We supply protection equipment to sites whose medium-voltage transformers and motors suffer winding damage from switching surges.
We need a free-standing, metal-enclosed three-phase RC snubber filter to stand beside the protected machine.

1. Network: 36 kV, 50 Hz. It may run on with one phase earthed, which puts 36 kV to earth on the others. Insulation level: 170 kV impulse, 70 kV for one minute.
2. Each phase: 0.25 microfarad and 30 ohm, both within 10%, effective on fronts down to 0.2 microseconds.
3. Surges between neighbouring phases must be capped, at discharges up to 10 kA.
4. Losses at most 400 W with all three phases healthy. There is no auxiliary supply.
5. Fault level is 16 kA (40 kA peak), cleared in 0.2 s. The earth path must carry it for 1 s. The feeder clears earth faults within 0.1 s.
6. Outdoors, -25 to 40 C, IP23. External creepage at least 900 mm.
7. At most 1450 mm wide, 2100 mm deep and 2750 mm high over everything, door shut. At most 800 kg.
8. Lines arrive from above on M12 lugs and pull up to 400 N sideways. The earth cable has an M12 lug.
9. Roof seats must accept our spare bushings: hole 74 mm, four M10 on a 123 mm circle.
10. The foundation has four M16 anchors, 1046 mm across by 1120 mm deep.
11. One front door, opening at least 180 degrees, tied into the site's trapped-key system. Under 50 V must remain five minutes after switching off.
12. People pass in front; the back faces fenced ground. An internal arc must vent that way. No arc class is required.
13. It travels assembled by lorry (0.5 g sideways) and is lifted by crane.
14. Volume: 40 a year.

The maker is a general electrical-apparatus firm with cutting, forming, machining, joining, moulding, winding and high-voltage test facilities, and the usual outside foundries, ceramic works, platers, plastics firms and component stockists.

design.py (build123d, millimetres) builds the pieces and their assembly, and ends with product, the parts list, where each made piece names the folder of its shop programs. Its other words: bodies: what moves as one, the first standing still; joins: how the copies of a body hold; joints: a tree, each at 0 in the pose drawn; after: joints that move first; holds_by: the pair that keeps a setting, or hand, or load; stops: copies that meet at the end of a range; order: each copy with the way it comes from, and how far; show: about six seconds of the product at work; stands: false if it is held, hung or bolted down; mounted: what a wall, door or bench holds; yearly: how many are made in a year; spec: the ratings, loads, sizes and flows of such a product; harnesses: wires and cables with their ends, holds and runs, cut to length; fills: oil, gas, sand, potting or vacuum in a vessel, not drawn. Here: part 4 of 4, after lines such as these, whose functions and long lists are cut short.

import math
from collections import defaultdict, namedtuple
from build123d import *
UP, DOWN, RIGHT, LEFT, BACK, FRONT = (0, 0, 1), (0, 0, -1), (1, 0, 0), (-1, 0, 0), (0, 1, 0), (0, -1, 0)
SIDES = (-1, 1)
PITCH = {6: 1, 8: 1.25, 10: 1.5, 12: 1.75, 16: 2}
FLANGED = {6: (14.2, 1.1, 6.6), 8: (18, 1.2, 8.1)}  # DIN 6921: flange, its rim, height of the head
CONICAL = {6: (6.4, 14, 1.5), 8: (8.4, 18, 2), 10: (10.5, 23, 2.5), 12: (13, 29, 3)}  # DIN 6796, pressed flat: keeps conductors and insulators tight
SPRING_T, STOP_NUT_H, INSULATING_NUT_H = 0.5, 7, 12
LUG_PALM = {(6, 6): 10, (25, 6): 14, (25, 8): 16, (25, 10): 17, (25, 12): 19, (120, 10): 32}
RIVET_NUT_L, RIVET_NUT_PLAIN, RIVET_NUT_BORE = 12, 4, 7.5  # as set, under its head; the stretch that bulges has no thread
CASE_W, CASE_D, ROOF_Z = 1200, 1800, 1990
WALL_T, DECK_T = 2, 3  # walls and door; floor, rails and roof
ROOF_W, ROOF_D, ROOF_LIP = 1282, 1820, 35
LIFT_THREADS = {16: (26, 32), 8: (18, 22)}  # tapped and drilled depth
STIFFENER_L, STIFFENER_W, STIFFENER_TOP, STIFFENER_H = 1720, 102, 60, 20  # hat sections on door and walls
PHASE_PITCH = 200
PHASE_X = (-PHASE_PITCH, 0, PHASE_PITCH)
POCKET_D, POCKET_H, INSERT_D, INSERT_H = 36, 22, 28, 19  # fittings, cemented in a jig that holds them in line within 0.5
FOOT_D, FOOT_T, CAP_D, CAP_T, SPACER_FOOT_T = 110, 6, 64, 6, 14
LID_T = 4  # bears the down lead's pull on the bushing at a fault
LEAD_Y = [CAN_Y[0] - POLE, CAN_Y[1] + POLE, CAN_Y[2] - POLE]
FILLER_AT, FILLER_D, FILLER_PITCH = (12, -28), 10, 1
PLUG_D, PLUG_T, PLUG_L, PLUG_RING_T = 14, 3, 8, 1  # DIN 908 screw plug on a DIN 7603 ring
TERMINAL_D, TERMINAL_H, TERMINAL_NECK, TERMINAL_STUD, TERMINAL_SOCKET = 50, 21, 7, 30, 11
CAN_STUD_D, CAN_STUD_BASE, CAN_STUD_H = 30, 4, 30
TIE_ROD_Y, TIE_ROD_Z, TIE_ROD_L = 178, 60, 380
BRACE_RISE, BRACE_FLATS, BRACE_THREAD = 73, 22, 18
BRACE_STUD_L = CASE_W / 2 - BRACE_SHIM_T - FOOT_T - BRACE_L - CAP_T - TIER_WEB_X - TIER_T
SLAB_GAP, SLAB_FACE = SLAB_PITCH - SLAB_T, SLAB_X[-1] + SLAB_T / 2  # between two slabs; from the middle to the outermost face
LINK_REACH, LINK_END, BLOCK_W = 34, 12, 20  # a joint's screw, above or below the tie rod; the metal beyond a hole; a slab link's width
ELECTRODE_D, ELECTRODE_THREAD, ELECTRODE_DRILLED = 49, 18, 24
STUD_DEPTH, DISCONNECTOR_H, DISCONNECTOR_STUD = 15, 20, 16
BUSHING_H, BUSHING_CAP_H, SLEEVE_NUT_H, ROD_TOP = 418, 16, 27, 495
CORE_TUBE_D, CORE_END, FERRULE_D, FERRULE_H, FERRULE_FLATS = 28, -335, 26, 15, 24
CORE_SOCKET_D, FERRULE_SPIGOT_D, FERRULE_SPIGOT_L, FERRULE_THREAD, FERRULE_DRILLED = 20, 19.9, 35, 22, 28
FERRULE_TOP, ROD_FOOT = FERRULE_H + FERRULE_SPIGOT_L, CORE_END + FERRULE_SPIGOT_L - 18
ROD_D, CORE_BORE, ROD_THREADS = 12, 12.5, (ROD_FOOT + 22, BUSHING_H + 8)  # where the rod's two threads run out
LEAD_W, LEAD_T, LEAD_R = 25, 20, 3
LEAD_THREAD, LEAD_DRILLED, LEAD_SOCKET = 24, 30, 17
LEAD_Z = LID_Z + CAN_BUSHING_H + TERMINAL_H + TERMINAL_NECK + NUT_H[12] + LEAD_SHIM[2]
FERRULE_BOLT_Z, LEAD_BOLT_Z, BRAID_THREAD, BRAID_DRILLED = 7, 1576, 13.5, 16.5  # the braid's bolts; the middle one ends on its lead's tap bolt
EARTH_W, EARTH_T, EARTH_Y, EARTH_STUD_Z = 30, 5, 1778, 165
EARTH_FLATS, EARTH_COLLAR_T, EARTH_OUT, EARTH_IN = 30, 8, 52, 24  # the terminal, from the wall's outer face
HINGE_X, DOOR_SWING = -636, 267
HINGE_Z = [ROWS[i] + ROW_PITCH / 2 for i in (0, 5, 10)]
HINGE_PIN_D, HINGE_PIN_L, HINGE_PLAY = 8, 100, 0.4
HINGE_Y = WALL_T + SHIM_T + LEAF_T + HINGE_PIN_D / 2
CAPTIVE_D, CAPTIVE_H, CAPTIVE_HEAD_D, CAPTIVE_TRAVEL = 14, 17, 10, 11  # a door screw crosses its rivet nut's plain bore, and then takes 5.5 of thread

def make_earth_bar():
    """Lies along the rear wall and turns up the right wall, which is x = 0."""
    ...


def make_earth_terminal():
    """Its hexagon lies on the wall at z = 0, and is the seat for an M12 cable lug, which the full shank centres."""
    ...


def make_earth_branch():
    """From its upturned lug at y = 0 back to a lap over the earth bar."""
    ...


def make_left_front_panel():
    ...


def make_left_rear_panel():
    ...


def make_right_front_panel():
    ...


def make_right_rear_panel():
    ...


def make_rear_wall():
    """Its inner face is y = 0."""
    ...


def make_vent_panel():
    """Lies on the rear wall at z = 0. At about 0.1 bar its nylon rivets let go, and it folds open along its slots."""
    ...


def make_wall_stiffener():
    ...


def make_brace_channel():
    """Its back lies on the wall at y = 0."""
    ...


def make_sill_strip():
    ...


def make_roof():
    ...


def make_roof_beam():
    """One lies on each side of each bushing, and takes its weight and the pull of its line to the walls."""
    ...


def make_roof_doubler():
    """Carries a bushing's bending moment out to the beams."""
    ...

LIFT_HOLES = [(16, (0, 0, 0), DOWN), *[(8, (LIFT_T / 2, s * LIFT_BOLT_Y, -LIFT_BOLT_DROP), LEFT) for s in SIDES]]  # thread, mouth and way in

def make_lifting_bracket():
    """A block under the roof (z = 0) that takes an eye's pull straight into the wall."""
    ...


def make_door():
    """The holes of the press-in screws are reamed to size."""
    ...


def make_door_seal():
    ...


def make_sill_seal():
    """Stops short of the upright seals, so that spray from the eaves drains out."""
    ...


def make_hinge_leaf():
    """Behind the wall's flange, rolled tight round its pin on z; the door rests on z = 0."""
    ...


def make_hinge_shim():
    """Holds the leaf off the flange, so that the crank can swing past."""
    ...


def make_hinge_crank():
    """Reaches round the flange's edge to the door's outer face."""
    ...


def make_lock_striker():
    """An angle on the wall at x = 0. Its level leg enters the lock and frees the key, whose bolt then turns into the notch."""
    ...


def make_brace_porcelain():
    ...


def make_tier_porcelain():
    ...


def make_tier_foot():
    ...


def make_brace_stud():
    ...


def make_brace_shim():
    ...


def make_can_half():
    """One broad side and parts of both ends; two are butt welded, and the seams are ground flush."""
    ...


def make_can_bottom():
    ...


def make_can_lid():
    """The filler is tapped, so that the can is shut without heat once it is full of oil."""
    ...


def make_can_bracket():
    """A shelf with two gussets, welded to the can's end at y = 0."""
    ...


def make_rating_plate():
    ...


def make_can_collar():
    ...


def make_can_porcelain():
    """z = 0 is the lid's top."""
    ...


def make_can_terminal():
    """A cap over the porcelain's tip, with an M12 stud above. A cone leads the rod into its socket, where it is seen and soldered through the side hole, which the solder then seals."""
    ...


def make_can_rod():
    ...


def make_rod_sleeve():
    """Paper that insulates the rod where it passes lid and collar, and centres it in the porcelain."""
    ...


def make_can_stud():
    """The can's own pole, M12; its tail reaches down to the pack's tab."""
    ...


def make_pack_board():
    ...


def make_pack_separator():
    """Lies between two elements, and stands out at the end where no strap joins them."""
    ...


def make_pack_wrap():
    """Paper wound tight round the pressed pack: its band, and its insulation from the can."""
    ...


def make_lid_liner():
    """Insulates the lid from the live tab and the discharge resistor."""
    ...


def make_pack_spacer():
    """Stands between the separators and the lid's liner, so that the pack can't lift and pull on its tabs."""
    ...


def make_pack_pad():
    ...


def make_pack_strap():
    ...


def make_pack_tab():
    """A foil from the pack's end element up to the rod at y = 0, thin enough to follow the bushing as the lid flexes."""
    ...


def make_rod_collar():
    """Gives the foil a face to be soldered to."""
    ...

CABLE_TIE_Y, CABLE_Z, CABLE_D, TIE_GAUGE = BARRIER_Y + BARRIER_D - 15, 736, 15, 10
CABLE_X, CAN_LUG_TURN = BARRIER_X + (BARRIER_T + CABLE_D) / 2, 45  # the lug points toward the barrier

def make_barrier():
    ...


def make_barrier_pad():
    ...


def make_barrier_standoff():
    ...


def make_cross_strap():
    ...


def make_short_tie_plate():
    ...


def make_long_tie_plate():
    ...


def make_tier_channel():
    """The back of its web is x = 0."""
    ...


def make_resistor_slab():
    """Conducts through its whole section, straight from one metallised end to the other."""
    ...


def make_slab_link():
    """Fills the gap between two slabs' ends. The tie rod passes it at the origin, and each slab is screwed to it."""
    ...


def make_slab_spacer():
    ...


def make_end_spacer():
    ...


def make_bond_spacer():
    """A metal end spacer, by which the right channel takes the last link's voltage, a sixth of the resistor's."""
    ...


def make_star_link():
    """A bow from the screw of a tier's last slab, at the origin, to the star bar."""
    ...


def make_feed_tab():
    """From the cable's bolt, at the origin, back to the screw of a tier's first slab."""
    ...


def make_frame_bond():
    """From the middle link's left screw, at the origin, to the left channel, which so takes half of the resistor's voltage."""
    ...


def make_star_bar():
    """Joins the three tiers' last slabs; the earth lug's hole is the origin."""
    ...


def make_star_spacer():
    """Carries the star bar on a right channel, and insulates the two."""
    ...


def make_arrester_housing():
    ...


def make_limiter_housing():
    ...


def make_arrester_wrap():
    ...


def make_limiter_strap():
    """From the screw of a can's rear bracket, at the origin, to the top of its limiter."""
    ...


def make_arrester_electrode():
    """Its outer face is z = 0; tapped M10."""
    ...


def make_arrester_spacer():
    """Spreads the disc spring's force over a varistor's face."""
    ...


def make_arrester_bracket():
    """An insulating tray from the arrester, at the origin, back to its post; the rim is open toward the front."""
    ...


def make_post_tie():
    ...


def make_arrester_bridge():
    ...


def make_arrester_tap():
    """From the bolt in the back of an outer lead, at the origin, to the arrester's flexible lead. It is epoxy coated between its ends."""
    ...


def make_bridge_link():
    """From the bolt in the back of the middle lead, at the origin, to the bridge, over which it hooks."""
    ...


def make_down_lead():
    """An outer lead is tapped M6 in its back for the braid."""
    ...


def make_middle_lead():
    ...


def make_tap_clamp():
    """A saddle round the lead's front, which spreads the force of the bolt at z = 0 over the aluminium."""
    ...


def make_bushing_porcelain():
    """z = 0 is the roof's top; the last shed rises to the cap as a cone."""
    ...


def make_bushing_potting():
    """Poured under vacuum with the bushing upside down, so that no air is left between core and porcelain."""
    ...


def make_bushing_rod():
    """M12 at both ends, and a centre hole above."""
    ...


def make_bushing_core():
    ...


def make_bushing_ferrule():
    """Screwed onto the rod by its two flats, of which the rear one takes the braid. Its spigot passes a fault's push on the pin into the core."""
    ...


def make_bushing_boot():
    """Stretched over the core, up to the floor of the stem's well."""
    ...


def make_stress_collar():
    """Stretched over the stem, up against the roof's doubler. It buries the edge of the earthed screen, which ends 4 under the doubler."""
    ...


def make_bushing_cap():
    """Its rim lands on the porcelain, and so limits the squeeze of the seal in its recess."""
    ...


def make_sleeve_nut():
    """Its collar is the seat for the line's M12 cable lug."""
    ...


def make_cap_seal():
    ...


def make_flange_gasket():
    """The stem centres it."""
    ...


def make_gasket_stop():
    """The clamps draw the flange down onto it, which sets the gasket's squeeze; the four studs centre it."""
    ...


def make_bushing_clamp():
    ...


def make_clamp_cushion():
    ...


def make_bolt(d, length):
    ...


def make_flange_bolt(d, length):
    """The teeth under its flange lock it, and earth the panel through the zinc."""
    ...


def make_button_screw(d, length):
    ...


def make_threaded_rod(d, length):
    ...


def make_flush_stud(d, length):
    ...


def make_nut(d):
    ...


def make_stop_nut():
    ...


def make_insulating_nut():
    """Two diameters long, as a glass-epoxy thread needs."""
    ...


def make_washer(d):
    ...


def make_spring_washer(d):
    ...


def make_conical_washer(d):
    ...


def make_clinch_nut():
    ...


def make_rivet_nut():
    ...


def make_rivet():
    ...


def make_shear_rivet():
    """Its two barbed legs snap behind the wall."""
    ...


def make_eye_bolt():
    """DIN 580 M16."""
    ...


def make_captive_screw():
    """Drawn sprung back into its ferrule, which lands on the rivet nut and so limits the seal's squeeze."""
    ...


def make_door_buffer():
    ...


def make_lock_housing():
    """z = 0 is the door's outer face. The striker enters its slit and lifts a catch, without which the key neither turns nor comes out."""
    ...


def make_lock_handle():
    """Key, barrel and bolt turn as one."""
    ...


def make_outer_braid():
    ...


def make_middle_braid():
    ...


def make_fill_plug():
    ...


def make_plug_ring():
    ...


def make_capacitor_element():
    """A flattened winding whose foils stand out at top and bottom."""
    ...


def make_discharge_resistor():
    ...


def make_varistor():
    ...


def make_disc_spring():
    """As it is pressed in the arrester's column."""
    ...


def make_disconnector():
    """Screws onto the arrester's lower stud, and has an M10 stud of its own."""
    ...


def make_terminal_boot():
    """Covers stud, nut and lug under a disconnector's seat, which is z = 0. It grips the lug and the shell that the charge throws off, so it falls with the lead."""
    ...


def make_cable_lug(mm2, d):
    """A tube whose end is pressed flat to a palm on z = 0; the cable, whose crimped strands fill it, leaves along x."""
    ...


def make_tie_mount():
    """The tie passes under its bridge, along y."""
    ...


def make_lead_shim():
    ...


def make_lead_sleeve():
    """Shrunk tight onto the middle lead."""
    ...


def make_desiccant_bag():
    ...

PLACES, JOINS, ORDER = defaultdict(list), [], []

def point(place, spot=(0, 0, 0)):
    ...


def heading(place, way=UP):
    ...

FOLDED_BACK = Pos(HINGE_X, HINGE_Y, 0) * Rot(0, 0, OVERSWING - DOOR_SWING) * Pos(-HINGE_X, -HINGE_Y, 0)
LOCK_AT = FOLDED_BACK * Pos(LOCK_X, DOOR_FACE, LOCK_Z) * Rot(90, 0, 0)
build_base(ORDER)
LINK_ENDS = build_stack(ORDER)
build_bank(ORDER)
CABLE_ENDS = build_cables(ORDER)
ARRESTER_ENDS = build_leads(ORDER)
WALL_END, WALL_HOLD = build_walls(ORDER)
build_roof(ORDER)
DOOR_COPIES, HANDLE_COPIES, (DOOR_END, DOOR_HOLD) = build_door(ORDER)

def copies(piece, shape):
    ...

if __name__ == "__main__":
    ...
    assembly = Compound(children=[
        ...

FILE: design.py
        *copies("Limiter housing", make_limiter_housing()),  # Limiter housing
        *copies("Limiter strap", make_limiter_strap()),  # Limiter strap
        *copies("Earth bar", make_earth_bar()),  # Earth bar
        *copies("Earth branch", make_earth_branch()),  # Earth branch
        *copies("Tier channel", make_tier_channel()),  # Tier channel
        *copies("Tie rod", make_threaded_rod(6, TIE_ROD_L)),  # Tie rod
        *copies("End spacer", make_end_spacer()),  # End spacer
        *copies("Bond spacer", make_bond_spacer()),  # Bond spacer
        *copies("Resistor slab", make_resistor_slab()),  # Resistor slab
        *copies("Slab spacer", make_slab_spacer()),  # Slab spacer
        *copies("Slab link", make_slab_link()),  # Slab link
        *copies("Feed tab", make_feed_tab()),  # Feed tab
        *copies("Star link", make_star_link()),  # Star link
        *copies("Frame bond", make_frame_bond()),  # Frame bond
        *copies("Tier porcelain", make_tier_porcelain()),  # Tier porcelain
        *copies("Tier foot", make_tier_foot()),  # Tier foot
        *copies("Star bar", make_star_bar()),  # Star bar
        *copies("Star spacer", make_star_spacer()),  # Star spacer
        *copies("Brace stud", make_brace_stud()),  # Brace stud
        *copies("Brace porcelain", make_brace_porcelain()),  # Brace porcelain
        *copies("Brace shim", make_brace_shim()),  # Brace shim
        *copies("Desiccant bag", make_desiccant_bag()),  # Desiccant bag
        *copies("Capacitor element", make_capacitor_element()),  # Capacitor element
        *copies("Pack separator", make_pack_separator()),  # Pack separator
        *copies("Pack strap", make_pack_strap()),  # Pack strap
        *copies("Pack tab", make_pack_tab()),  # Pack tab
        *copies("Discharge resistor", make_discharge_resistor()),  # Discharge resistor
        *copies("Can rod", make_can_rod()),  # Can rod
        *copies("Rod collar", make_rod_collar()),  # Rod collar
        *copies("Rod sleeve", make_rod_sleeve()),  # Rod sleeve
        *copies("Can lid", make_can_lid()),  # Can lid
        *copies("Can collar", make_can_collar()),  # Can collar
        *copies("Can stud", make_can_stud()),  # Can stud
        *copies("Lid liner", make_lid_liner()),  # Lid liner
        *copies("Pack spacer", make_pack_spacer()),  # Pack spacer
        *copies("Pack board", make_pack_board()),  # Pack board
        *copies("Pack wrap", make_pack_wrap()),  # Pack wrap
        *copies("Can bottom", make_can_bottom()),  # Can bottom
        *copies("Can half", make_can_half()),  # Can half
        *copies("Can bracket", make_can_bracket()),  # Can bracket
        *copies("Pack pad", make_pack_pad()),  # Pack pad
        *copies("Can porcelain", make_can_porcelain()),  # Can porcelain
        *copies("Can terminal", make_can_terminal()),  # Can terminal
        *copies("Fill plug", make_fill_plug()),  # Fill plug
        *copies("Plug ring", make_plug_ring()),  # Plug ring
        *copies("Rating plate", make_rating_plate()),  # Rating plate
        *copies("Barrier pad", make_barrier_pad()),  # Barrier pad
        *copies("Barrier standoff", make_barrier_standoff()),  # Barrier standoff
        *copies("Barrier", make_barrier()),  # Barrier
        *copies("Cross strap", make_cross_strap()),  # Cross strap
        *copies("Short tie plate", make_short_tie_plate()),  # Short tie plate
        *copies("Long tie plate", make_long_tie_plate()),  # Long tie plate
        *copies("Down lead", make_down_lead()),  # Down lead
        *copies("Middle lead", make_middle_lead()),  # Middle lead
        *copies("Lead shim", make_lead_shim()),  # Lead shim
        *copies("Lead sleeve", make_lead_sleeve()),  # Lead sleeve
        *copies("Outer braid", make_outer_braid()),  # Outer braid
        *copies("Middle braid", make_middle_braid()),  # Middle braid
        *copies("Tap clamp", make_tap_clamp()),  # Tap clamp
        *copies("Arrester tap", make_arrester_tap()),  # Arrester tap
        *copies("Post tie", make_post_tie()),  # Post tie
        *copies("Arrester electrode", make_arrester_electrode()),  # Arrester electrode
        *copies("Varistor", make_varistor()),  # Varistor
        *copies("Arrester spacer", make_arrester_spacer()),  # Arrester spacer
        *copies("Disc spring", make_disc_spring()),  # Disc spring
        *copies("Arrester wrap", make_arrester_wrap()),  # Arrester wrap
        *copies("Arrester housing", make_arrester_housing()),  # Arrester housing
        *copies("Arrester bracket", make_arrester_bracket()),  # Arrester bracket
        *copies("Disconnector", make_disconnector()),  # Disconnector
        *copies("Terminal boot", make_terminal_boot()),  # Terminal boot
        *copies("Arrester bridge", make_arrester_bridge()),  # Arrester bridge
        *copies("Bridge link", make_bridge_link()),  # Bridge link
        *copies("Left front panel", make_left_front_panel()),  # Left front panel
        *copies("Left rear panel", make_left_rear_panel()),  # Left rear panel
        *copies("Wall stiffener", make_wall_stiffener()),  # Wall stiffener
        *copies("Brace channel", make_brace_channel()),  # Brace channel
        *copies("Lifting bracket", make_lifting_bracket()),  # Lifting bracket
        *copies("Hinge shim", make_hinge_shim()),  # Hinge shim
        *copies("Hinge leaf", make_hinge_leaf()),  # Hinge leaf
        *copies("Hinge pin", make_flush_stud(HINGE_PIN_D, HINGE_PIN_L)),  # Hinge pin
        *copies("Sill strip", make_sill_strip()),  # Sill strip
        *copies("Right front panel", make_right_front_panel()),  # Right front panel
        *copies("Right rear panel", make_right_rear_panel()),  # Right rear panel
        *copies("Earth terminal", make_earth_terminal()),  # Earth terminal
        *copies("Rear wall", make_rear_wall()),  # Rear wall
        *copies("Door", make_door()),  # Door
        *copies("Vent panel", make_vent_panel()),  # Vent panel
        *copies("Rivet", make_rivet()),  # Rivet
        *copies("Shear rivet", make_shear_rivet()),  # Shear rivet
        *copies("Hinge crank", make_hinge_crank()),  # Hinge crank
        *copies("Captive screw", make_captive_screw()),  # Captive screw
        *copies("Door seal", make_door_seal()),  # Door seal
        *copies("Sill seal", make_sill_seal()),  # Sill seal
        *copies("Door buffer", make_door_buffer()),  # Door buffer
        *copies("Lock housing", make_lock_housing()),  # Lock housing
        *copies("Lock handle", make_lock_handle()),  # Lock handle
        *copies("Lock striker", make_lock_striker()),  # Lock striker
        *copies("Roof", make_roof()),  # Roof
        *copies("Roof beam", make_roof_beam()),  # Roof beam
        *copies("Roof doubler", make_roof_doubler()),  # Roof doubler
        *copies("Flange gasket", make_flange_gasket()),  # Flange gasket
        *copies("Gasket stop", make_gasket_stop()),  # Gasket stop
        *copies("Bushing rod", make_bushing_rod()),  # Bushing rod
        *copies("Bushing ferrule", make_bushing_ferrule()),  # Bushing ferrule
        *copies("Bushing core", make_bushing_core()),  # Bushing core
        *copies("Bushing porcelain", make_bushing_porcelain()),  # Bushing porcelain
        *copies("Bushing potting", make_bushing_potting()),  # Bushing potting
        *copies("Cap seal", make_cap_seal()),  # Cap seal
        *copies("Bushing cap", make_bushing_cap()),  # Bushing cap
        *copies("Sleeve nut", make_sleeve_nut()),  # Sleeve nut
        *copies("Clamp cushion", make_clamp_cushion()),  # Clamp cushion
        *copies("Bushing clamp", make_bushing_clamp()),  # Bushing clamp
        *copies("Bushing boot", make_bushing_boot()),  # Bushing boot
        *copies("Stress collar", make_stress_collar()),  # Stress collar
        *copies("Bolt M6x16", make_bolt(6, 16)),  # Bolt M6x16
        *copies("Bolt M6x20", make_bolt(6, 20)),  # Bolt M6x20
        *copies("Bolt M8x20", make_bolt(8, 20)),  # Bolt M8x20
        *copies("Bolt M10x20", make_bolt(10, 20)),  # Bolt M10x20
        *copies("Bolt M10x25", make_bolt(10, 25)),  # Bolt M10x25
        *copies("Bolt M10x35", make_bolt(10, 35)),  # Bolt M10x35
        *copies("Bolt M12x20", make_bolt(12, 20)),  # Bolt M12x20
        *copies("Bolt M12x25", make_bolt(12, 25)),  # Bolt M12x25
        *copies("Bolt M12x30", make_bolt(12, 30)),  # Bolt M12x30
        *copies("Button screw M6x12", make_button_screw(6, 12)),  # Button screw M6x12
        *copies("Button screw M6x25", make_button_screw(6, 25)),  # Button screw M6x25
        *copies("Button screw M8x16", make_button_screw(8, 16)),  # Button screw M8x16
        *copies("Button screw M8x20", make_button_screw(8, 20)),  # Button screw M8x20
        *copies("Button screw M8x25", make_button_screw(8, 25)),  # Button screw M8x25
        *copies("Button screw M8x40", make_button_screw(8, 40)),  # Button screw M8x40
        *copies("Button screw M10x20", make_button_screw(10, 20)),  # Button screw M10x20
        *copies("Cable lug 6 M6", make_cable_lug(6, 6)),  # Cable lug 6 M6
        *copies("Cable lug 25 M6", make_cable_lug(25, 6)),  # Cable lug 25 M6
        *copies("Cable lug 25 M8", make_cable_lug(25, 8)),  # Cable lug 25 M8
        *copies("Cable lug 25 M10", make_cable_lug(25, 10)),  # Cable lug 25 M10
        *copies("Cable lug 25 M12", make_cable_lug(25, 12)),  # Cable lug 25 M12
        *copies("Cable lug 120 M10", make_cable_lug(120, 10)),  # Cable lug 120 M10
        *copies("Tie mount", make_tie_mount()),  # Tie mount
        *copies("Clinch nut M6", make_clinch_nut()),  # Clinch nut M6
        *copies("Conical washer M6", make_conical_washer(6)),  # Conical washer M6
        *copies("Conical washer M8", make_conical_washer(8)),  # Conical washer M8
        *copies("Conical washer M10", make_conical_washer(10)),  # Conical washer M10
        *copies("Conical washer M12", make_conical_washer(12)),  # Conical washer M12
        *copies("Eye bolt M16", make_eye_bolt()),  # Eye bolt M16
        *copies("Flange bolt M6x16", make_flange_bolt(6, 16)),  # Flange bolt M6x16
        *copies("Flange bolt M8x16", make_flange_bolt(8, 16)),  # Flange bolt M8x16
        *copies("Flush stud M6x12", make_flush_stud(6, 12)),  # Flush stud M6x12
        *copies("Flush stud M6x16", make_flush_stud(6, 16)),  # Flush stud M6x16
        *copies("Flush stud M10x30", make_flush_stud(10, 30)),  # Flush stud M10x30
        *copies("Flush stud M10x45", make_flush_stud(10, 45)),  # Flush stud M10x45
        *copies("Insulating bolt M6x50", make_bolt(6, 50)),  # Insulating bolt M6x50
        *copies("Insulating bolt M6x60", make_bolt(6, 60)),  # Insulating bolt M6x60
        *copies("Insulating nut M6", make_insulating_nut()),  # Insulating nut M6
        *copies("Large washer M16", make_washer(16)),  # Large washer M16
        *copies("Nylon washer M8", make_washer(8)),  # Nylon washer M8
        *copies("Nut M6", make_nut(6)),  # Nut M6
        *copies("Nut M8", make_nut(8)),  # Nut M8
        *copies("Nut M10", make_nut(10)),  # Nut M10
        *copies("Nut M12", make_nut(12)),  # Nut M12
        *copies("Rivet nut M6", make_rivet_nut()),  # Rivet nut M6
        *copies("Spring washer M6", make_spring_washer(6)),  # Spring washer M6
        *copies("Spring washer M12", make_spring_washer(12)),  # Spring washer M12
        *copies("Stop nut M6", make_stop_nut()),  # Stop nut M6
        *copies("Stud M10x40", make_threaded_rod(10, 40)),  # Stud M10x40
        *copies("Stud M10x45", make_threaded_rod(10, 45)),  # Stud M10x45
        *copies("Washer M6", make_washer(6)),  # Washer M6
        *copies("Washer M8", make_washer(8)),  # Washer M8
        *copies("Washer M12", make_washer(12)),  # Washer M12
    ])


# ---------------------------------------------------------------- product

def thread(male, d, start, end, pitch=None):
    """A thread between two points, or two heights on z."""
    start, end = ([0, 0, p] if isinstance(p, (int, float)) else list(p) for p in (start, end))
    return {"male": male, "d": d, "pitch": pitch or PITCH[d], "from": start, "to": end}


GALVANISED, TINNED, CAN_PAINT, EPOXY_GREEN = "zinc steel", "tin", "#b3b096 paint", "#c2d0a2 plastic"
MADE = [  # material, finish, pieces
    ("mild steel S235", GALVANISED, ["Plinth end", "Plinth side", "Plinth bearer", "Lifting bracket", "Tier channel", "Post cap", "Tier foot"]),
    ("ductile iron", GALVANISED, ["Post foot"]),
    ("galvanised steel DX51D", GALVANISED, ["Floor pan", "Outer rail", "Middle rail", "Left front panel", "Left rear panel", "Right front panel", "Right rear panel",
                                            "Wall stiffener", "Brace channel", "Rear wall", "Sill strip", "Roof", "Roof beam", "Roof doubler", "Door", "Vent panel", "Brace shim"]),
    ("free-cutting steel 11SMnPb30", GALVANISED, ["Brace stud"]),
    ("stainless steel 304", "stainless steel", ["Hinge leaf", "Hinge shim", "Hinge crank", "Can stud", "Lock striker", "Feed tab", "Star link", "Frame bond", "Bond spacer", "Tap clamp"]),
    ("stainless steel 304", CAN_PAINT, ["Can half", "Can bottom", "Can lid", "Can bracket", "Can collar"]),
    ("brass C360", "nickel", ["Bushing ferrule"]),
    ("copper ETP", TINNED, ["Earth bar", "Earth branch", "Limiter strap", "Star bar", "Arrester bridge", "Bridge link", "Bushing rod", "Can rod", "Pack strap", "Pack tab"]),
    ("copper ETP", "#9ba1a0 plastic", ["Arrester tap"]),
    ("brass C360", TINNED, ["Earth terminal", "Can terminal", "Rod collar", "Bushing cap", "Sleeve nut"]),
    ("aluminium 6101-T6", TINNED, ["Down lead", "Middle lead"]),
    ("aluminium 6061-T6", "aluminium", ["Bushing clamp", "Arrester electrode", "Arrester spacer", "Slab link"]),
    ("ceramic SiC", "#566060 ceramic", ["Resistor slab"]),  # the clay-bonded resistor grade, 1.75 ohm cm, 350 C in service
    ("porcelain", "#2e1516 glaze", ["Post porcelain"]),
    ("porcelain", "#3d1512 glaze", ["Can porcelain"]),
    ("porcelain", "#1d1010 glaze", ["Bushing porcelain", "Brace porcelain", "Tier porcelain"]),
    ("ceramic steatite", "#dcdcd6 ceramic", ["Slab spacer", "End spacer"]),
    ("cement", "#9a9a94 cement", ["Cement bed"]),
    ("G10 laminate", EPOXY_GREEN, ["Barrier", "Barrier pad", "Cross strap", "Short tie plate", "Long tie plate", "Post tie"]),
    ("phenolic laminate", "#b4693a plastic", ["Barrier standoff", "Star spacer"]),
    ("filament-wound GRP", "#e6e6e4 plastic", ["Bushing core"]),
    ("insulation winding", EPOXY_GREEN, ["Arrester wrap", "Limiter wrap"]),  # glass roving in epoxy
    ("insulation winding", "#b48a55 paper", ["Pack wrap", "Rod sleeve"]),
    ("pressboard", "#b48a55 paper", ["Pack board", "Pack pad", "Pack separator", "Pack spacer", "Lid liner"]),
    ("aluminium 1050-H14", "aluminium", ["Clamp cushion"]),  # soft, and earths the porcelain's screen
    ("aluminium 1050-H14", "#e4e4e8 paint", ["Rating plate"]),
    ("cast polyurethane", "#303030 plastic", ["Bushing potting"]),
    ("PA6", "black plastic", ["Gasket stop"]),
    ("cast epoxy", "#76838a plastic", ["Arrester bracket"]),
    ("silicone HTV", "#69767d rubber", ["Arrester housing", "Limiter housing"]),
    ("silicone HTV", "#8e1c16 rubber", ["Bushing boot", "Stress collar"]),
    ("rubber EPDM", "black rubber", ["Cap seal", "Flange gasket"]),
    ("foam", "black rubber", ["Door seal", "Sill seal"]),  # closed-cell EPDM
]
STANDARD = {"Bolt": "ISO4017", "Button screw": "ISO7380", "Nut": "ISO4032", "Stop nut": "ISO7040", "Washer": "ISO7089",
            "Spring washer": "DIN137", "Clinch nut": "CLINCH", "Flush stud": "STUD", "Stud": "ROD"}
LOCK = "trapped-key door interlock, rear mounted, quarter-turn with detent, key free only with the striker locked in"
BOUGHT = {
    "Rivet": {"bought": "RIVET 5x4", "finish": GALVANISED},
    "Hinge pin": {"bought": "half-length taper grooved pin 8 x 100, ISO 8745", "material": "stainless steel 303", "finish": "stainless steel", "grams": 39},
    "Nylon washer M8": {"bought": "NYLON M8"},
    "Rivet nut M6": {"bought": "blind rivet nut M6, large flat head", "material": "stainless steel 304", "finish": "stainless steel", "grams": 5},
    "Captive screw": {"bought": f"spring-ejected captive panel fastener M6, press-in, floating, recessed head, {CAPTIVE_TRAVEL} of travel", "material": "stainless steel 304",
                      "finish": "stainless steel", "grams": 14},
    "Eye bolt M16": {"bought": "DIN 580 M16 eye bolt, 700 kg", "material": "steel", "finish": GALVANISED, "grams": 280},
    "Large washer M16": {"bought": "large washer 17 x 50 x 3, ISO 7093", "material": "steel", "finish": GALVANISED, "grams": 41},
    "Door buffer": {"bought": "rubber buffer 30 x 25 with M8 stud", "material": "rubber EPDM", "finish": "black rubber", "grams": 35},
    "Lock housing": {"bought": LOCK, "material": "zinc", "finish": "chrome", "grams": 1100},
    "Lock handle": {"bought": LOCK, "material": "stainless steel 304", "finish": "stainless steel", "grams": 190},
    "Shear rivet": {"bought": "nylon snap rivet 5 x 4", "material": "PA6", "finish": "black plastic", "grams": 0.3},
    "Tie rod": {"bought": f"glass-epoxy threaded rod M6 x {TIE_ROD_L}, class H", "material": "pultruded GRP", "finish": "#dcdcd0 plastic", "grams": 19},
    **{f"Insulating bolt M6x{length}": {"bought": f"glass-epoxy hexagon bolt M6 x {length}", "material": "pultruded GRP", "finish": "#dcdcd0 plastic", "grams": 4} for length in (50, 60)},
    "Insulating nut M6": {"bought": "glass-epoxy hexagon nut M6, 12 high, class H", "material": "pultruded GRP", "finish": "#dcdcd0 plastic", "grams": 1.3},
    "Lead shim": {"bought": "shim ring DIN 988 12 x 18 x 1", "material": "stainless steel 304", "finish": "stainless steel", "grams": 1},
    "Fill plug": {"bought": "screw plug DIN 908 M10 x 1", "material": "stainless steel 304", "finish": "stainless steel", "grams": 7},
    "Plug ring": {"bought": "copper washer DIN 7603 A 10 x 14", "material": "copper", "finish": "copper"},
    "Capacitor element": {"bought": "film and foil capacitor element 3 uF 3.3 kV 0.6 W", "finish": "aluminium", "grams": 860},  # 55 V a micron at its rating
    "Discharge resistor": {"bought": "flat thick-film resistor 120 Mohm 60 kV 25 W in oil, 170 kV impulse", "finish": "#2c4a68 ceramic", "grams": 45},
    "Varistor": {"bought": "zinc oxide varistor disc 36 x 35, 5.6 kV 10 kA", "material": "ceramic ZnO varistor", "finish": "#4a4f4c ceramic", "grams": 195},
    "Disc spring": {"bought": "disc spring DIN 2093 A 35.5", "material": "spring steel", "finish": "blackened steel", "grams": 11},
    "Disconnector": {"bought": "arrester disconnector M10", "finish": "#2a2c2e plastic", "grams": 90},
    "Terminal boot": {"bought": "angled insulating boot for an arrester disconnector M10, 36 kV", "material": "silicone HTV", "finish": "#2a2c2e rubber", "grams": 32},
    **{piece: {"bought": f"flexible tinned copper braid 50 mm2 with pressed ends, {bolts} holes at {length}", "material": "copper", "finish": TINNED, "grams": grams}
       for piece, bolts, length, grams in (("Outer braid", "M6", 100, 60), ("Middle braid", "M6 and M8", 80, 52))},
    "Lead sleeve": {"bought": "heat-shrink busbar tubing 40/16, 36 kV", "material": "HDPE", "finish": "#a8231b plastic", "grams": 85},  # cross-linked polyolefin
    **{f"Cable lug {mm2} M{d}": {"bought": f"DIN 46235 compression cable lug {mm2} mm2, M{d}", "material": "copper", "finish": TINNED} for mm2, d in LUG_PALM},
    **{f"Conical washer M{d}": {"bought": f"DIN 6796 conical spring washer M{d}", "material": "stainless spring steel 301", "finish": "stainless steel"} for d in CONICAL},
    **{f"Flange bolt M{d}x16": {"bought": f"DIN 6921 serrated hexagon flange bolt M{d} x 16", "material": "stainless steel 304", "finish": "stainless steel"} for d in FLANGED},
    "Tie mount": {"bought": "self-adhesive cable tie mount 19 x 19", "material": "PA6", "finish": "black plastic", "grams": 1},
    "Desiccant bag": {"bought": "silica gel bag 250 g", "material": "fabric", "finish": "#a2a5a0 fabric", "grams": 250},
}

THREADS = {
    "Post foot": [thread(False, 12, -FOOT_T, INSERT_H)],
    "Post cap": [thread(False, 10, -CAP_T, INSERT_H)],
    "Tier foot": [thread(False, 10, -SPACER_FOOT_T, INSERT_H)],
    "Brace stud": [thread(True, 10, 0, -BRACE_THREAD), thread(True, 10, BRACE_STUD_L, BRACE_STUD_L + BRACE_THREAD)],
    "Earth terminal": [thread(True, 12, 0, -EARTH_IN), thread(True, 12, EARTH_COLLAR_T, EARTH_OUT)],
    "Can terminal": [thread(True, 12, TERMINAL_H + TERMINAL_NECK, TERMINAL_H + TERMINAL_NECK + TERMINAL_STUD)],
    "Can lid": [thread(False, FILLER_D, (*FILLER_AT, LID_T), (*FILLER_AT, 0), FILLER_PITCH)],
    "Fill plug": [thread(True, FILLER_D, 0, -PLUG_L, FILLER_PITCH)],
    "Can stud": [thread(True, 12, CAN_STUD_BASE, CAN_STUD_H)],
    "Arrester electrode": [thread(False, 10, 0, ELECTRODE_THREAD)],
    "Down lead": [thread(False, 12, 0, LEAD_THREAD), thread(False, 6, *[(0, LEAD_T / 2 - y, LEAD_BOLT_Z - LEAD_Z) for y in (0, BRAID_THREAD)])],
    "Middle lead": [thread(False, 12, 0, LEAD_THREAD)],
    "Slab link": [thread(False, 6, (LINK_REACH, 0, 0), (LINK_REACH, 0, SLAB_GAP))],
    "Bushing rod": [thread(True, ROD_D, ROD_THREADS[0], ROD_FOOT), thread(True, ROD_D, ROD_THREADS[1], ROD_TOP)],
    "Bushing ferrule": [thread(False, ROD_D, FERRULE_TOP, FERRULE_TOP - FERRULE_THREAD), thread(False, 6, *[(0, FERRULE_FLATS / 2 - y, FERRULE_BOLT_Z) for y in (0, BRAID_THREAD)])],
    "Sleeve nut": [thread(False, 12, 0, SLEEVE_NUT_H)],
    "Rivet nut M6": [thread(False, 6, -RIVET_NUT_PLAIN, -RIVET_NUT_L)],
    "Lifting bracket": [thread(False, d, mouth, Vector(mouth) + Vector(way) * LIFT_THREADS[d][0]) for d, mouth, way in LIFT_HOLES],
    **{f"Flange bolt M{d}x16": [thread(True, d, 0, -16)] for d in FLANGED},
    "Eye bolt M16": [thread(True, 16, 0, -27)],
    "Door buffer": [thread(True, 8, 0, -12)],
    "Tie rod": [thread(True, 6, 0, -TIE_ROD_L)],
    **{f"Insulating bolt M6x{length}": [thread(True, 6, 0, -length)] for length in (50, 60)},
    "Insulating nut M6": [thread(False, 6, 0, INSULATING_NUT_H)],
    "Disconnector": [thread(False, 10, 0, -STUD_DEPTH), thread(True, 10, -DISCONNECTOR_H, -DISCONNECTOR_H - DISCONNECTOR_STUD)],
}
PIECES = {piece: {"folder": piece.lower().replace(" ", "_"), "material": material, "finish": finish} for material, finish, pieces in MADE for piece in pieces} | BOUGHT
PIECES |= {piece: {"bought": f"{STANDARD[piece.rpartition(' ')[0]]} {piece.rpartition(' ')[2]}", "finish": "stainless steel"} for piece in PLACES if piece not in PIECES}
PIECES |= {piece: PIECES[piece] | {"threads": threads} for piece, threads in THREADS.items()}


def resistor_cable(phase, *via):
    """From a can to the feed tab of its tier, in a bow that keeps 60 from the other cables. An outer can's is first tied to its barrier."""
    ends, s, holds = CABLE_ENDS[phase - 1], PHASE_X[phase - 1] // PHASE_PITCH, {}
    runs = [["barrier" if s else "can", *via, "tab"]]
    if s:
        holds = {"barrier": {"tie": f"Barrier-{SIDES.index(s) + 1}", "at": [s * CABLE_X, CABLE_TIE_Y, CABLE_Z], "along": BACK}}
        runs.insert(0, ["can", 137, "barrier"])
    return {"name": f"Resistor cable L{phase}", "after": ends["tab"]["on"], "ends": ends, "holds": holds, "runs": runs,
            "cables": [{"kind": "1x25 red silicone cable 15 kV", "d": CABLE_D, "from": "can", "to": "tab", "cores": [[f"R{phase}", "1", "1", "red", 1.63]]}]}  # 95 kV impulse


def arrester_lead(phase, ends):
    """Once the disconnector has fired, it falls and hangs from its tap. Thrown any way, it stays 130 short of the middle lead's bare metal and 170 short of the stack."""
    return {"name": f"Arrester lead L{phase}", "after": ends["tap"]["on"], "ends": ends, "runs": [["tap", 140, "arrester"]],
            "wires": [[f"L{phase}", "tap.1", "arrester.1", "25 mm2 grey silicone"]]}


# Supply: three phases of 36 kV, 50 Hz from the protected winding's terminals, 1.63 A each; there is no auxiliary supply, motor, heater or sensor.
# Each phase: bushing rod, braid, down lead, can terminal and rod, twelve elements, can, resistor cable, six slabs, star bar, earth link, earth bars, earth terminal.
# Limiters: can, strap, five varistors, rail, floor, earth bars. They share the resistor's current from about 50 kV, and stay shut on the 29 kV peak of a shorted capacitor.
# Arresters: middle lead, bridge link, bridge, eight varistors, disconnector, flexible lead, tap, outer lead. The door's interlock is its trapped key.
# Protection: no fuses are fitted; the feeder's breaker clears a flashover, and the instantaneous stage of its earth-fault relay a shorted capacitor (690 A) within 0.1 s.
# Star bar, earth link and earth bars bear 16 kA for 1 s.
HARNESSES = [
    resistor_cable(1, 505, [-90, 830, 725], [-105, 870, 560]),
    resistor_cable(2, 255, [-35, 925, 610]),
    resistor_cable(3, 455, [90, 830, 727], [20, 870, 730], [-75, 930, 810]),
    *[arrester_lead(phase, ends) for phase, ends in zip((1, 3), ARRESTER_ENDS)],
    {"name": "Earth link", "after": LINK_ENDS[1]["on"], "ends": dict(zip(("star", "bar"), LINK_ENDS)),
     "runs": [["star", 142, "bar"]], "wires": [["PE", "star.1", "bar.1", "120 mm2 green-yellow flex", 1.63]]},
    {"name": "Door earth wire", "after": "Hinge pin-3", "ends": {"wall": WALL_END, "door": DOOR_END}, "holds": {"wall tie": WALL_HOLD, "door tie": DOOR_HOLD},
     "runs": [["wall", 47, "wall tie", 425, [-613, 95, 695], "door tie", 47, "door"]], "wires": [["PE", "wall.1", "door.1", "6 mm2 green-yellow flex"]]},
]
TERMINAL_Z = ROOF_Z + BUSHING_H + BUSHING_CAP_H + SLEEVE_NUT_H

product = {
    "name": "Metal-enclosed RC snubber filter, 36 kV",
    "yearly": 40,
    "pieces": PIECES,
    "bodies": {"case": [], "door": DOOR_COPIES, "handle": HANDLE_COPIES},
    "joins": JOINS,
    "joints": [
        {"name": "door", "type": "hinge", "on": "case", "moves": "door", "at": [HINGE_X, HINGE_Y, HINGE_Z[1]], "axis": UP, "range": [0, DOOR_SWING], "holds_by": "hand"},
        {"name": "lock", "type": "hinge", "on": "door", "moves": "handle", "at": point(LOCK_AT), "axis": heading(FOLDED_BACK, BACK), "range": [0, 90],
         "after": {"door": DOOR_SWING}, "holds_by": ["Lock housing-1", "Lock handle-1"]},
    ],
    "stops": [{"joint": "door", "at": 0, "between": ["Door buffer-1", "Wall stiffener-1"]},
              {"joint": "door", "at": DOOR_SWING, "between": ["Captive screw-18", "Rivet nut M6-18"]}],
    "harnesses": HARNESSES,
    # Can, collar and bushing are quite full, with no gas; the can's flat sides flex by a few millimetres to take the swell
    "fills": [{"in": f"Can bottom-{phase}", "of": "capacitor oil", "litres": 3.3} for phase in (1, 2, 3)],
    "stands": False,
    "mounted": ["Plinth side-1", "Plinth side-2"],  # by four M16 anchors, behind the hand holes
    "order": ORDER,
    "show": [{"move": {"door": DOOR_SWING}, "seconds": 2.4}, {"move": {"lock": 90}, "seconds": 0.7}, {"move": {"lock": 0}, "seconds": 0.7}, {"move": {"door": 0}, "seconds": 2.4}],
    "spec": {
        "grams": 700000,
        "size": [None, (ROOF_D + CASE_D) / 2 + WALL_T + STIFFENER_H, ROOF_Z + ROD_TOP],
        # The impulse level is that of the 36 kV class; some air gaps are under its 320 for bare metal, so it needs a type test
        "volts": 36000, "amps": 1.63, "hz": 50, "ka": 16, "bil_kv": 170, "watts_lost": 300, "cooling": "AN", "ip": "IP23",
        # The bushing's working cantilever load; the force on a lead at a fault of 40 kA peak; half the weight on one eye
        "loads": [{"on": "Sleeve nut-1", "newtons": 500, "way": LEFT}, {"on": "Middle lead-1", "newtons": 600, "way": BACK}, {"on": "Eye bolt M16-1", "newtons": 3400, "way": UP}],
        "hot": {f"Resistor slab-{i + 1}": 70 for i in range(len(PLACES["Resistor slab"]))},  # 13 W a slab, at 40 C outside
        "mates": [*[[f"Sleeve nut-{i + 1}", "stud M12", [PHASE_X[i], LEAD_Y[i], TERMINAL_Z], UP] for i in range(3)],
                  ["Earth terminal-1", "stud M12", [CASE_W / 2 + WALL_T + EARTH_COLLAR_T, EARTH_Y, EARTH_STUD_Z], RIGHT],
                  ["Roof-1", "tank hole 24/250", [PHASE_X[0], LEAD_Y[0], ROOF_Z], UP],
                  ["Bushing porcelain-1", "bushing 24/250"]],  # the seat is the same from 12 to 36 kV
    },
}
